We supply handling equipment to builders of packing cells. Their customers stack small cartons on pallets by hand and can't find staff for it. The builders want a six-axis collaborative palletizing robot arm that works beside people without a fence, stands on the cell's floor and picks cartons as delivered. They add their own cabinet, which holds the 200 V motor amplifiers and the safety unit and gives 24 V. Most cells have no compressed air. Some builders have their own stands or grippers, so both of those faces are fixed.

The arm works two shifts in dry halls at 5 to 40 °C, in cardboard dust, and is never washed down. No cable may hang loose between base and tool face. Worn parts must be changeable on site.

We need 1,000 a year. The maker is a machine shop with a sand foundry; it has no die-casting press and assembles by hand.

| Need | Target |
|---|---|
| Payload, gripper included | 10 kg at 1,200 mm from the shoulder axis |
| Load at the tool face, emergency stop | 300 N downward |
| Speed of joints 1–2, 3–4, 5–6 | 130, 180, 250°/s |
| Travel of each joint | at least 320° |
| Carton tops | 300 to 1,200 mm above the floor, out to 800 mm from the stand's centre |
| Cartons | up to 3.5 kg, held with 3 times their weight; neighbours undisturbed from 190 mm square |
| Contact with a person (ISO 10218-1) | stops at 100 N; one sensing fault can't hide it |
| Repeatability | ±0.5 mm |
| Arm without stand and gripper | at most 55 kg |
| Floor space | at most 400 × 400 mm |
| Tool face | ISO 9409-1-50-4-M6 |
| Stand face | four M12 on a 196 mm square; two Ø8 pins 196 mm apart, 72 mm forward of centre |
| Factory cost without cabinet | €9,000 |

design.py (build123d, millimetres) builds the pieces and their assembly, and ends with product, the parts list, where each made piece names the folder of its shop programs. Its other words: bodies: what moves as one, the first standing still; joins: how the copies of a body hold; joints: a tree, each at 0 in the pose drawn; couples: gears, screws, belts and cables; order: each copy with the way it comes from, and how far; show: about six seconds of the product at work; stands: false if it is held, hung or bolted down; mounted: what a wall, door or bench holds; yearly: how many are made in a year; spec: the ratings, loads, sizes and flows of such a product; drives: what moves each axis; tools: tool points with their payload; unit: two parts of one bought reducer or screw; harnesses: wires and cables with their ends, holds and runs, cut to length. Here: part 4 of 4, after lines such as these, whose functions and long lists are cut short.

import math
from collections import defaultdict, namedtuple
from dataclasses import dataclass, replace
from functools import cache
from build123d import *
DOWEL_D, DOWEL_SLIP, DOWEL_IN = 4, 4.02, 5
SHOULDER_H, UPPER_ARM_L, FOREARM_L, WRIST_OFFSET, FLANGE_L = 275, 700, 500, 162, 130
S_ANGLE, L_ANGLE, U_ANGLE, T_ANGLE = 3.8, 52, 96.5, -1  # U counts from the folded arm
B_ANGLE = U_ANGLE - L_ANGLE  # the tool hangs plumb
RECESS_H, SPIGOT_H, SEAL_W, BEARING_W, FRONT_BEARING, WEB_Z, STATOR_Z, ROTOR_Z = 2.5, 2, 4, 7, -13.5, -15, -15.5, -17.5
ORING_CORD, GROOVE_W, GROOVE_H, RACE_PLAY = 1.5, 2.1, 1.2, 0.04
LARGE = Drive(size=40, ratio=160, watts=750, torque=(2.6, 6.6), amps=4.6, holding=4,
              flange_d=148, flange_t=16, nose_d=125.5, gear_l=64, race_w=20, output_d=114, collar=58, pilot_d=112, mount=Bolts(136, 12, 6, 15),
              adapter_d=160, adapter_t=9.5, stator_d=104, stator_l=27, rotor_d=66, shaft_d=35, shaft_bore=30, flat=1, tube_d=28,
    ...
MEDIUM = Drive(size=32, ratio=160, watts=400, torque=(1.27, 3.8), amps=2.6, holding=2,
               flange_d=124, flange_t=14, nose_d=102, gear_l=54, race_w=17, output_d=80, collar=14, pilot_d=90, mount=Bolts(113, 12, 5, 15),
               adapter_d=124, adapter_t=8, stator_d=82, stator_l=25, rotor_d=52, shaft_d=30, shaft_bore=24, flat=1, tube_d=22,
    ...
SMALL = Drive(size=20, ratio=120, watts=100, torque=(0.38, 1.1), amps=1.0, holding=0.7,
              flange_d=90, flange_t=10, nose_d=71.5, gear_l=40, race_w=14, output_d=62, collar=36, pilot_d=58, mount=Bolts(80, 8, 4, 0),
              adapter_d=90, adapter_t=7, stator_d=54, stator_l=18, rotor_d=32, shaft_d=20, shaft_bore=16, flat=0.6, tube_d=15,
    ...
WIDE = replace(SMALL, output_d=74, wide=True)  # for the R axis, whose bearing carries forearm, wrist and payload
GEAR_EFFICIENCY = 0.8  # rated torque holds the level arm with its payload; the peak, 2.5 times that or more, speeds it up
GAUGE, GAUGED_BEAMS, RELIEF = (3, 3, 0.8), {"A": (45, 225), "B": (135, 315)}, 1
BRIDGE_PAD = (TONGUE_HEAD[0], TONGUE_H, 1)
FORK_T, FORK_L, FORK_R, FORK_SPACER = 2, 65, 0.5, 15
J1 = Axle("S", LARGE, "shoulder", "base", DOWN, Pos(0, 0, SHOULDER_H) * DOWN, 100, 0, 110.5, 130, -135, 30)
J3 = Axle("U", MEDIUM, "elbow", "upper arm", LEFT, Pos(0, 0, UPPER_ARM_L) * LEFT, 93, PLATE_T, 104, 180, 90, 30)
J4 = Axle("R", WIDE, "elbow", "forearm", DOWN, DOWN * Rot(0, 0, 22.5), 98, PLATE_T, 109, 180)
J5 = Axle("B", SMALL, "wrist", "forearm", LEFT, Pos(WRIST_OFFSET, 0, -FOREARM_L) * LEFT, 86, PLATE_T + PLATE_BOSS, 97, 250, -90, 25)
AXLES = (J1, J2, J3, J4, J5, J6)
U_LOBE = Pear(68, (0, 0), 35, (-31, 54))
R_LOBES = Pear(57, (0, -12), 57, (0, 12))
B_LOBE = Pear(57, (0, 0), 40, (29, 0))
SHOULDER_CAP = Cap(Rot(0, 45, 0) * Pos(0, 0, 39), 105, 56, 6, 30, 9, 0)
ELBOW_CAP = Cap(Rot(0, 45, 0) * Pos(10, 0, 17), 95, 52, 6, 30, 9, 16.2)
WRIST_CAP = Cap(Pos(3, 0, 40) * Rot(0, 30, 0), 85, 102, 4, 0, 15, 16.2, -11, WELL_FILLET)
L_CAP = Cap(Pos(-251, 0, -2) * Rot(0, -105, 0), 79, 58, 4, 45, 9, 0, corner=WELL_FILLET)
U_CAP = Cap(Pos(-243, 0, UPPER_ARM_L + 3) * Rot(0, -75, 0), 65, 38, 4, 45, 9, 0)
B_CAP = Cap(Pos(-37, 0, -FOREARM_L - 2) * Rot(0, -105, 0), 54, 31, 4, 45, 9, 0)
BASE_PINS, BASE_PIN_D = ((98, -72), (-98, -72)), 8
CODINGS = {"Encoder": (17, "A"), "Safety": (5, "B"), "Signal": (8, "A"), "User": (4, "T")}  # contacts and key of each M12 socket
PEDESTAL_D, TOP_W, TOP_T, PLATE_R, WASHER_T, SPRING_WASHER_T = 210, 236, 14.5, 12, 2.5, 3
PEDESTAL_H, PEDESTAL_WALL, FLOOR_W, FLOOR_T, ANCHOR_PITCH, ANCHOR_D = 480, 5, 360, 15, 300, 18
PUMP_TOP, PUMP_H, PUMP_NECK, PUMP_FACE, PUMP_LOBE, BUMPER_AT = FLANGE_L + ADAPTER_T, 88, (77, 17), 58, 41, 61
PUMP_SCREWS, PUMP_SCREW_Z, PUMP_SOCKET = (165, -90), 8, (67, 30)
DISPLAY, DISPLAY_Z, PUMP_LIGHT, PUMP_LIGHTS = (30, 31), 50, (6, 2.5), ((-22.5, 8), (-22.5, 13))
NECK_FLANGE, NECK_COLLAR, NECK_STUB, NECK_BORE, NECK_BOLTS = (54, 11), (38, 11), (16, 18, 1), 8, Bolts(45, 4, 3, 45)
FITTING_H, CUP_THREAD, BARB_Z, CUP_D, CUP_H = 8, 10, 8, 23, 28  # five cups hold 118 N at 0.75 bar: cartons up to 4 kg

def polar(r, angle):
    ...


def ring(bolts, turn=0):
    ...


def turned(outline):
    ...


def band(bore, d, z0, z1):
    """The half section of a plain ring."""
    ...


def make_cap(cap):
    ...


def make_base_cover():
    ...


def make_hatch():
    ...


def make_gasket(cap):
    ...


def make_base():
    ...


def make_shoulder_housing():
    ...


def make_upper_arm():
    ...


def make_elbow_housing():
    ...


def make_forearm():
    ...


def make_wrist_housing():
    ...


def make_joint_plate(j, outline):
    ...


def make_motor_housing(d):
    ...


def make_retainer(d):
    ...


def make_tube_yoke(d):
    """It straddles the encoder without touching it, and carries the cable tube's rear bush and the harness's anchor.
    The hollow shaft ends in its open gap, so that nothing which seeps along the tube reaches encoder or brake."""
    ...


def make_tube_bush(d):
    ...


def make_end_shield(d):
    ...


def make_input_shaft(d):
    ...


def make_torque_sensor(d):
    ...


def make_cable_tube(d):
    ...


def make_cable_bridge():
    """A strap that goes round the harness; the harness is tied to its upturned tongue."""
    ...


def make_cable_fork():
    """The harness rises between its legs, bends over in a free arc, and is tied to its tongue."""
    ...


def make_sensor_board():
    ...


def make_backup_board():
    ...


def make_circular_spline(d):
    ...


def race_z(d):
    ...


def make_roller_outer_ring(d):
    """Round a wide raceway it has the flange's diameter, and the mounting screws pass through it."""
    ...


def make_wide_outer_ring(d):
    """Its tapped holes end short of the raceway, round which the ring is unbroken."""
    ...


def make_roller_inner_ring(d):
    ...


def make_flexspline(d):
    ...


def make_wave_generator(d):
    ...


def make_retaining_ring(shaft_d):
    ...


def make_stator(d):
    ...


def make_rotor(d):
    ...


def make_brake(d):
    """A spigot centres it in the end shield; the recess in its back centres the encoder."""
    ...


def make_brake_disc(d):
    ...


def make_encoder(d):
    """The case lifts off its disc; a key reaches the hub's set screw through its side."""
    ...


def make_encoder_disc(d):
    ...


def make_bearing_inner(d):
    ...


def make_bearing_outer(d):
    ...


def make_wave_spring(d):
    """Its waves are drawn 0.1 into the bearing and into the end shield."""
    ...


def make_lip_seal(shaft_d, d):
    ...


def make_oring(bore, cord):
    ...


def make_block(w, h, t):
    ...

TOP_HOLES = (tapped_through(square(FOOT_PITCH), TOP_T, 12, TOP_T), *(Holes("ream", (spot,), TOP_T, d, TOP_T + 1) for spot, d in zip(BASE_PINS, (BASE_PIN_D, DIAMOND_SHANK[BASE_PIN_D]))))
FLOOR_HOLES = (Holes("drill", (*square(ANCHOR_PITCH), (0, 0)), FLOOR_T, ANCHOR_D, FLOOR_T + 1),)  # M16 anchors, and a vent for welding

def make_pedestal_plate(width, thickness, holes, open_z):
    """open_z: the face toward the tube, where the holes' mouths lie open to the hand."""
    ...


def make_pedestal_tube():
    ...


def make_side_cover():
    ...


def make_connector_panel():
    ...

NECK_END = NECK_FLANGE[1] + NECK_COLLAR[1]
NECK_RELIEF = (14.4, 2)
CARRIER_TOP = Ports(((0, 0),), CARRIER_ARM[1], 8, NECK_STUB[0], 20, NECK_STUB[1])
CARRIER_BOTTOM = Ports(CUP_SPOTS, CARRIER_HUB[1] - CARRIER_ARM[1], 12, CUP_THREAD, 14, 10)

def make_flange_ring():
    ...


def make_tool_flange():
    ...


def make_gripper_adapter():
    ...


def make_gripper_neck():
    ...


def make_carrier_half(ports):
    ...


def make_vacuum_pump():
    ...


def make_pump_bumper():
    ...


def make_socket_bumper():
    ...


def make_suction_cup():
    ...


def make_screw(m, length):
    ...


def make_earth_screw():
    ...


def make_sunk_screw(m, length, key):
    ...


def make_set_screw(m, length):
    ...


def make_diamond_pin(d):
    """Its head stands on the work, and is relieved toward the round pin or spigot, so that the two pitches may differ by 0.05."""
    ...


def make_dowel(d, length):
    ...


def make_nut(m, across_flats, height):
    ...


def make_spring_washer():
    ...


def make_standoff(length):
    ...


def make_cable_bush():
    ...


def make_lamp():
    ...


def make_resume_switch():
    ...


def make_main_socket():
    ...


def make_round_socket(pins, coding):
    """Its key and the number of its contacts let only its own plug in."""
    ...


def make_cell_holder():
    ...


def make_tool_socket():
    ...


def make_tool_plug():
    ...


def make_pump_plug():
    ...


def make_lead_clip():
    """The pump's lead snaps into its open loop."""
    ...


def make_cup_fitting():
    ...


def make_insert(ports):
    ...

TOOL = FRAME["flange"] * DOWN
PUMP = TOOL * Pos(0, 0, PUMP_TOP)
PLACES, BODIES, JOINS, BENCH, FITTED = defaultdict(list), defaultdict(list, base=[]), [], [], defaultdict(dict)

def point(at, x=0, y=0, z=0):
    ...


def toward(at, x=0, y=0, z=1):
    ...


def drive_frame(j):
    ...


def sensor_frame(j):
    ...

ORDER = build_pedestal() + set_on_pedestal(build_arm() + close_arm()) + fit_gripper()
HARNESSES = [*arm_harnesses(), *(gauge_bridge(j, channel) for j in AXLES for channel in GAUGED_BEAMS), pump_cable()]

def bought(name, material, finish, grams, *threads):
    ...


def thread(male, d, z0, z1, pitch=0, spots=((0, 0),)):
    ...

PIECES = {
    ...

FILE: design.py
    "Suction cup": bought("bellows suction cup 23 mm", "rubber NBR", "#0c9f63 rubber", 6),
}
PUMP_NAME = "electric vacuum pump 24 V 15 W with intake filter, vent valve and display"
PIECES |= {"Vacuum pump": bought(PUMP_NAME, "PA6", "#c9c6c0 plastic", 700, thread(False, 3, PUMP_H, PUMP_H - 8, spots=ring(NECK_BOLTS))),
           "Socket bumper": bought(PUMP_NAME, "PA6", "#1d2444 plastic", 25, thread(False, 8, PUMP_NECK[1], PUMP_NECK[1] + 7, 1, [polar(*PUMP_SOCKET)])),
           "Pump bumper": bought(PUMP_NAME, "PA6", "#1d2444 plastic", 22), "Pump display": bought(PUMP_NAME, "PC", "#2a2160 plastic", 4)}
PIECES["Gripper neck"]["threads"] = thread(True, NECK_STUB[0], NECK_END + NECK_RELIEF[1], NECK_END + NECK_STUB[1], NECK_STUB[2])


def copies(name, piece):
    return [place * piece for place in PLACES[name]]


if __name__ == "__main__":
    assembly = Compound(children=[
        *copies("Pedestal foot", make_pedestal_plate(FLOOR_W, FLOOR_T, FLOOR_HOLES, FLOOR_T)),  # Pedestal foot
        *copies("Pedestal tube", make_pedestal_tube()),  # Pedestal tube
        *copies("Pedestal top", make_pedestal_plate(TOP_W, TOP_T, TOP_HOLES, 0)),  # Pedestal top
        *copies("Base", make_base()),  # Base
        *copies("Base cover", make_base_cover()),  # Base cover
        *copies("Side cover", make_side_cover()),  # Side cover
        *copies("Shoulder housing", make_shoulder_housing()),  # Shoulder housing
        *copies("Upper arm", make_upper_arm()),  # Upper arm
        *copies("Elbow housing", make_elbow_housing()),  # Elbow housing
        *copies("Forearm", make_forearm()),  # Forearm
        *copies("Wrist housing", make_wrist_housing()),  # Wrist housing
        *copies("Connector panel", make_connector_panel()),  # Connector panel
        *copies("Flange ring", make_flange_ring()),  # Flange ring
        *copies("Tool flange", make_tool_flange()),  # Tool flange
        *copies("Cable bridge", make_cable_bridge()),  # Cable bridge
        *copies("Cable fork", make_cable_fork()),  # Cable fork
        *copies("Fork spacer", turned(band(3.2, 7, 0, FORK_SPACER))),  # Fork spacer
        *copies("Sensor board", make_sensor_board()),  # Sensor board
        *copies("Backup board", make_backup_board()),  # Backup board
        *copies("Forearm hatch", make_hatch()),  # Forearm hatch
        *copies("U-axis plate", make_joint_plate(J3, U_LOBE)),  # U-axis plate
        *copies("R-axis plate", make_joint_plate(J4, R_LOBES)),  # R-axis plate
        *copies("B-axis plate", make_joint_plate(J5, B_LOBE)),  # B-axis plate
        *copies("Shoulder cap", make_cap(SHOULDER_CAP)),  # Shoulder cap
        *copies("Lower hub cap", make_cap(L_CAP)),  # Lower hub cap
        *copies("Upper hub cap", make_cap(U_CAP)),  # Upper hub cap
        *copies("Elbow cap", make_cap(ELBOW_CAP)),  # Elbow cap
        *copies("Forearm cap", make_cap(B_CAP)),  # Forearm cap
        *copies("Wrist cap", make_cap(WRIST_CAP)),  # Wrist cap
        *copies("Shoulder gasket", make_gasket(SHOULDER_CAP)),  # Shoulder gasket
        *copies("Lower hub gasket", make_gasket(L_CAP)),  # Lower hub gasket
        *copies("Upper hub gasket", make_gasket(U_CAP)),  # Upper hub gasket
        *copies("Elbow gasket", make_gasket(ELBOW_CAP)),  # Elbow gasket
        *copies("Forearm gasket", make_gasket(B_CAP)),  # Forearm gasket
        *copies("Wrist gasket", make_gasket(WRIST_CAP)),  # Wrist gasket
        *copies("Motor housing 40", make_motor_housing(LARGE)),  # Motor housing 40
        *copies("End shield 40", make_end_shield(LARGE)),  # End shield 40
        *copies("Input shaft 40", make_input_shaft(LARGE)),  # Input shaft 40
        *copies("Torque sensor 40", make_torque_sensor(LARGE)),  # Torque sensor 40
        *copies("Cable tube 40", make_cable_tube(LARGE)),  # Cable tube 40
        *copies("Bearing retainer 40", make_retainer(LARGE)),  # Bearing retainer 40
        *copies("Tube yoke 40", make_tube_yoke(LARGE)),  # Tube yoke 40
        *copies("Tube bush 40", make_tube_bush(LARGE)),  # Tube bush 40
        *copies("Retaining ring 40", make_retaining_ring(LARGE.stub_d)),  # Retaining ring 40
        *copies("Bearing clip 40", make_retaining_ring(LARGE.shaft_d)),  # Bearing clip 40
        *copies("Circular spline 40", make_circular_spline(LARGE)),  # Circular spline 40
        *copies("Cross roller outer 40", make_roller_outer_ring(LARGE)),  # Cross roller outer 40
        *copies("Cross roller inner 40", make_roller_inner_ring(LARGE)),  # Cross roller inner 40
        *copies("Flexspline 40", make_flexspline(LARGE)),  # Flexspline 40
        *copies("Wave generator 40", make_wave_generator(LARGE)),  # Wave generator 40
        *copies("Stator 40", make_stator(LARGE)),  # Stator 40
        *copies("Rotor 40", make_rotor(LARGE)),  # Rotor 40
        *copies("Brake 40", make_brake(LARGE)),  # Brake 40
        *copies("Brake disc 40", make_brake_disc(LARGE)),  # Brake disc 40
        *copies("Encoder 40", make_encoder(LARGE)),  # Encoder 40
        *copies("Encoder disc 40", make_encoder_disc(LARGE)),  # Encoder disc 40
        *copies("Bearing inner 40", make_bearing_inner(LARGE)),  # Bearing inner 40
        *copies("Bearing outer 40", make_bearing_outer(LARGE)),  # Bearing outer 40
        *copies("Lip seal 40", make_lip_seal(LARGE.shaft_d, LARGE.seal_d)),  # Lip seal 40
        *copies("Tube seal 40", make_lip_seal(LARGE.tube_d, LARGE.tube_seal_d)),  # Tube seal 40
        *copies("Wave spring 40", make_wave_spring(LARGE)),  # Wave spring 40
        *copies("Gear O-ring 40", make_oring(LARGE.oring_d, ORING_CORD)),  # Gear O-ring 40
        *copies("Motor housing 32", make_motor_housing(MEDIUM)),  # Motor housing 32
        *copies("End shield 32", make_end_shield(MEDIUM)),  # End shield 32
        *copies("Input shaft 32", make_input_shaft(MEDIUM)),  # Input shaft 32
        *copies("Torque sensor 32", make_torque_sensor(MEDIUM)),  # Torque sensor 32
        *copies("Cable tube 32", make_cable_tube(MEDIUM)),  # Cable tube 32
        *copies("Bearing retainer 32", make_retainer(MEDIUM)),  # Bearing retainer 32
        *copies("Tube yoke 32", make_tube_yoke(MEDIUM)),  # Tube yoke 32
        *copies("Tube bush 32", make_tube_bush(MEDIUM)),  # Tube bush 32
        *copies("Retaining ring 32", make_retaining_ring(MEDIUM.stub_d)),  # Retaining ring 32
        *copies("Bearing clip 32", make_retaining_ring(MEDIUM.shaft_d)),  # Bearing clip 32
        *copies("Circular spline 32", make_circular_spline(MEDIUM)),  # Circular spline 32
        *copies("Cross roller outer 32", make_roller_outer_ring(MEDIUM)),  # Cross roller outer 32
        *copies("Cross roller inner 32", make_roller_inner_ring(MEDIUM)),  # Cross roller inner 32
        *copies("Flexspline 32", make_flexspline(MEDIUM)),  # Flexspline 32
        *copies("Wave generator 32", make_wave_generator(MEDIUM)),  # Wave generator 32
        *copies("Stator 32", make_stator(MEDIUM)),  # Stator 32
        *copies("Rotor 32", make_rotor(MEDIUM)),  # Rotor 32
        *copies("Brake 32", make_brake(MEDIUM)),  # Brake 32
        *copies("Brake disc 32", make_brake_disc(MEDIUM)),  # Brake disc 32
        *copies("Encoder 32", make_encoder(MEDIUM)),  # Encoder 32
        *copies("Encoder disc 32", make_encoder_disc(MEDIUM)),  # Encoder disc 32
        *copies("Bearing inner 32", make_bearing_inner(MEDIUM)),  # Bearing inner 32
        *copies("Bearing outer 32", make_bearing_outer(MEDIUM)),  # Bearing outer 32
        *copies("Lip seal 32", make_lip_seal(MEDIUM.shaft_d, MEDIUM.seal_d)),  # Lip seal 32
        *copies("Tube seal 32", make_lip_seal(MEDIUM.tube_d, MEDIUM.tube_seal_d)),  # Tube seal 32
        *copies("Wave spring 32", make_wave_spring(MEDIUM)),  # Wave spring 32
        *copies("Gear O-ring 32", make_oring(MEDIUM.oring_d, ORING_CORD)),  # Gear O-ring 32
        *copies("Motor housing 20", make_motor_housing(SMALL)),  # Motor housing 20
        *copies("End shield 20", make_end_shield(SMALL)),  # End shield 20
        *copies("Input shaft 20", make_input_shaft(SMALL)),  # Input shaft 20
        *copies("Torque sensor 20", make_torque_sensor(SMALL)),  # Torque sensor 20
        *copies("Cable tube 20", make_cable_tube(SMALL)),  # Cable tube 20
        *copies("Bearing retainer 20", make_retainer(SMALL)),  # Bearing retainer 20
        *copies("Tube yoke 20", make_tube_yoke(SMALL)),  # Tube yoke 20
        *copies("Tube bush 20", make_tube_bush(SMALL)),  # Tube bush 20
        *copies("Retaining ring 20", make_retaining_ring(SMALL.stub_d)),  # Retaining ring 20
        *copies("Bearing clip 20", make_retaining_ring(SMALL.shaft_d)),  # Bearing clip 20
        *copies("Circular spline 20", make_circular_spline(SMALL)),  # Circular spline 20
        *copies("Cross roller outer 20", make_roller_outer_ring(SMALL)),  # Cross roller outer 20
        *copies("Cross roller inner 20", make_roller_inner_ring(SMALL)),  # Cross roller inner 20
        *copies("Flexspline 20", make_flexspline(SMALL)),  # Flexspline 20
        *copies("Wave generator 20", make_wave_generator(SMALL)),  # Wave generator 20
        *copies("Circular spline 20 wide", make_circular_spline(WIDE)),  # Circular spline 20 wide
        *copies("Cross roller outer 20 wide", make_wide_outer_ring(WIDE)),  # Cross roller outer 20 wide
        *copies("Cross roller inner 20 wide", make_roller_inner_ring(WIDE)),  # Cross roller inner 20 wide
        *copies("Flexspline 20 wide", make_flexspline(WIDE)),  # Flexspline 20 wide
        *copies("Wave generator 20 wide", make_wave_generator(WIDE)),  # Wave generator 20 wide
        *copies("Stator 20", make_stator(SMALL)),  # Stator 20
        *copies("Rotor 20", make_rotor(SMALL)),  # Rotor 20
        *copies("Brake 20", make_brake(SMALL)),  # Brake 20
        *copies("Brake disc 20", make_brake_disc(SMALL)),  # Brake disc 20
        *copies("Encoder 20", make_encoder(SMALL)),  # Encoder 20
        *copies("Encoder disc 20", make_encoder_disc(SMALL)),  # Encoder disc 20
        *copies("Bearing inner 20", make_bearing_inner(SMALL)),  # Bearing inner 20
        *copies("Bearing outer 20", make_bearing_outer(SMALL)),  # Bearing outer 20
        *copies("Lip seal 20", make_lip_seal(SMALL.shaft_d, SMALL.seal_d)),  # Lip seal 20
        *copies("Tube seal 20", make_lip_seal(SMALL.tube_d, SMALL.tube_seal_d)),  # Tube seal 20
        *copies("Wave spring 20", make_wave_spring(SMALL)),  # Wave spring 20
        *copies("Gear O-ring 20", make_oring(SMALL.oring_d, ORING_CORD)),  # Gear O-ring 20
        *copies("Gripper adapter", make_gripper_adapter()),  # Gripper adapter
        *copies("Vacuum pump", make_vacuum_pump()),  # Vacuum pump
        *copies("Pump bumper", make_pump_bumper()),  # Pump bumper
        *copies("Socket bumper", make_socket_bumper()),  # Socket bumper
        *copies("Gripper neck", make_gripper_neck()),  # Gripper neck
        *copies("Carrier top", make_carrier_half(CARRIER_TOP)),  # Carrier top
        *copies("Carrier bottom", make_carrier_half(CARRIER_BOTTOM)),  # Carrier bottom
        *copies("Cup fitting", make_cup_fitting()),  # Cup fitting
        *copies("Suction cup", make_suction_cup()),  # Suction cup
        *copies("Cable bush", make_cable_bush()),  # Cable bush
        *copies("Status lamp", make_lamp()),  # Status lamp
        *copies("Resume switch", make_resume_switch()),  # Resume switch
        *copies("Main socket", make_main_socket()),  # Main socket
        *copies("Encoder socket", make_round_socket(*CODINGS["Encoder"])),  # Encoder socket
        *copies("Safety socket", make_round_socket(*CODINGS["Safety"])),  # Safety socket
        *copies("Signal socket", make_round_socket(*CODINGS["Signal"])),  # Signal socket
        *copies("User socket", make_round_socket(*CODINGS["User"])),  # User socket
        *copies("Backup battery", make_cell_holder()),  # Backup battery
        *copies("Tool socket", make_tool_socket()),  # Tool socket
        *copies("Tool plug", make_tool_plug()),  # Tool plug
        *copies("Pump plug", make_pump_plug()),  # Pump plug
        *copies("Lead clip", make_lead_clip()),  # Lead clip
        *copies("Flange screw", make_sunk_screw(4, 30, 2.5)),  # Flange screw
        *copies("Retainer screw", make_sunk_screw(3, 10, 2)),  # Retainer screw
        *copies("Grease plug", make_set_screw(4, 5)),  # Grease plug
        *copies("Hub set screw", make_set_screw(3, 3)),  # Hub set screw
        *copies("Pump display", make_block(*DISPLAY, 1)),  # Pump display
        *copies("Strain gauge", make_block(*GAUGE)),  # Strain gauge
        *copies("Bridge pad", make_block(*BRIDGE_PAD)),  # Bridge pad
        *copies("Neck O-ring", make_oring(CARRIER_TOP.d, ORING_CORD)),  # Neck O-ring
        *copies("Cup O-ring", make_oring(CARRIER_BOTTOM.d, ORING_CORD)),  # Cup O-ring
        *copies("Neck insert", make_insert(CARRIER_TOP)),  # Neck insert
        *copies("Cup insert", make_insert(CARRIER_BOTTOM)),  # Cup insert
        *copies("Button nut", make_nut(16, 19, 3)),  # Button nut
        *copies("Standoff 6", make_standoff(6)),  # Standoff 6
        *copies("Standoff 10", make_standoff(10)),  # Standoff 10
        *copies("Standoff 25", make_standoff(25)),  # Standoff 25
        *copies("Standoff 30", make_standoff(30)),  # Standoff 30
        *copies("Washer M12", turned(band(13, 24, 0, WASHER_T))),  # Washer M12
        *copies("Spring washer", make_spring_washer()),  # Spring washer
        *copies("Earth screw", make_earth_screw()),  # Earth screw
        *copies("Earth bolt", make_screw(8, 12)),  # Earth bolt
        *copies("Dowel 4x10", make_dowel(4, 10)),  # Dowel 4x10
        *copies("Dowel 4x20", make_dowel(4, 20)),  # Dowel 4x20
        *copies("Dowel 4x26", make_dowel(4, 26)),  # Dowel 4x26
        *copies("Dowel 4x28", make_dowel(4, 28)),  # Dowel 4x28
        *copies("Dowel 6x12", make_dowel(6, 12)),  # Dowel 6x12
        *copies("Diamond pin", make_diamond_pin(BASE_PIN_D)),  # Diamond pin
        *copies("Hub diamond pin", make_diamond_pin(DOWEL_D)),  # Hub diamond pin
        *copies("Dowel 8x16", make_dowel(8, 16)),  # Dowel 8x16

        *copies("Screw M3x6", make_screw(3, 6)),  # Screw M3x6
        *copies("Screw M3x8", make_screw(3, 8)),  # Screw M3x8
        *copies("Screw M3x10", make_screw(3, 10)),  # Screw M3x10
        *copies("Screw M3x12", make_screw(3, 12)),  # Screw M3x12
        *copies("Screw M3x16", make_screw(3, 16)),  # Screw M3x16
        *copies("Screw M3x20", make_screw(3, 20)),  # Screw M3x20
        *copies("Screw M3x35", make_screw(3, 35)),  # Screw M3x35
        *copies("Screw M4x8", make_screw(4, 8)),  # Screw M4x8
        *copies("Screw M4x10", make_screw(4, 10)),  # Screw M4x10
        *copies("Screw M4x12", make_screw(4, 12)),  # Screw M4x12
        *copies("Screw M4x16", make_screw(4, 16)),  # Screw M4x16
        *copies("Screw M4x20", make_screw(4, 20)),  # Screw M4x20
        *copies("Screw M4x30", make_screw(4, 30)),  # Screw M4x30
        *copies("Screw M4x50", make_screw(4, 50)),  # Screw M4x50
        *copies("Screw M4x70", make_screw(4, 70)),  # Screw M4x70
        *copies("Screw M5x40", make_screw(5, 40)),  # Screw M5x40
        *copies("Screw M6x16", make_screw(6, 16)),  # Screw M6x16
        *copies("Screw M6x20", make_screw(6, 20)),  # Screw M6x20
        *copies("Screw M6x80", make_screw(6, 80)),  # Screw M6x80
        *copies("Screw M8x20", make_screw(8, 20)),  # Screw M8x20
        *copies("Screw M8x25", make_screw(8, 25)),  # Screw M8x25
        *copies("Screw M10x25", make_screw(10, 25)),  # Screw M10x25
        *copies("Screw M12x30", make_screw(12, 30)),  # Screw M12x30
    ])

POSE = {"S": S_ANGLE, "L": L_ANGLE, "U": U_ANGLE, "R": 0, "B": B_ANGLE, "T": T_ANGLE}
TRAVEL = {"U": (-5, 355)}  # the others turn half a turn each way


def level(s, l, u, t, r=0):
    """A move that keeps the cups level, unless r swings them."""
    return {"S": s, "L": l, "U": u, "R": r, "B": u - l, "T": t}


product = {
    "name": "Collaborative palletizing robot arm",
    "yearly": 1000,
    "pieces": PIECES,
    "bodies": dict(BODIES),
    "joins": JOINS,  # threads without a lock washer take threadlocker; grease plugs, bearing retainers and the sensors' spigots take sealant
    "joints": [{"name": j.name, "type": "hinge", **dict(zip(("on", "moves"), (j.link, j.housing) if j in (J1, J3, J5) else (j.housing, j.link))),
                "at": point(sensor_frame(j), z=race_z(j.drive) - j.drive.gear_l), "axis": toward(drive_frame(j), z=1 if j is J3 else -1),
                "range": [end - POSE[j.name] for end in TRAVEL.get(j.name, (-180, 180))]} for j in AXLES]
              + [{"name": f"{j.name} motor", "type": "hinge", "on": j.housing, "moves": f"{j.name} rotor", "at": point(drive_frame(j), z=FRONT_BEARING + BEARING_W / 2),
                  "axis": toward(drive_frame(j), z=1 if j in (J1, J5) else -1)} for j in AXLES],
    "couples": [{"follows": f"{j.name} motor", "drive": j.name, "ratio": -j.drive.ratio, "unit": True,
                 "between": [FITTED[j.name]["Wave generator"], FITTED[j.name]["Flexspline"]]} for j in AXLES],
    "drives": [{"joint": j.name, "by": [FITTED[j.name]["Stator"], FITTED[j.name]["Rotor"]], "speed": j.speed, "brake": True,
                **{word: round(torque * j.drive.ratio * GEAR_EFFICIENCY) for word, torque in zip(("rated", "peak"), j.drive.torque)}} for j in AXLES],
    "tools": [{"on": "Tool flange-1", "at": point(TOOL, z=FLANGE_L), "payload_kg": 10}],  # the gripper is part of the 10 kg
    "order": ORDER,
    "harnesses": HARNESSES,
    "show": [{"move": level(0, 7, 0, 0), "seconds": 0.7},
             {"move": level(0, -38, -22, 0), "seconds": 0.9},
             {"move": level(100, -38, -16, 90, 35), "seconds": 1.3},
             {"move": level(125, 4, 22, 180), "seconds": 1},
             {"move": level(115, -34, -14, 180), "seconds": 0.8},
             {"move": level(0, -30, -14, 0), "seconds": 1.4},
             {"move": level(0, 0, 0, 0), "seconds": 0.8}],
    "stands": False,
    "mounted": ["Pedestal foot-1"],  # by four floor anchors, which belong to the site
    "spec": {"grams": 47500 + 1500 + 33500,  # arm; gripper and pedestal are estimates
             "mates": [["Tool flange-1", "PCD 50"]],
             "loads": [{"on": "Tool flange-1", "newtons": 300, "way": [0, 0, -1]},  # the payload in an emergency stop
                       {"on": "Cup fitting-2", "newtons": 100, "way": [0, 0, 1]}],  # the contact force at which the arm stops
             "flows": [{"of": "air", "bar": 0.75, "in": point(PLACES["Cup fitting"][1], z=FITTING_H), "out": point(PUMP, z=PUMP_H + 2), "bore": 4}]},
}
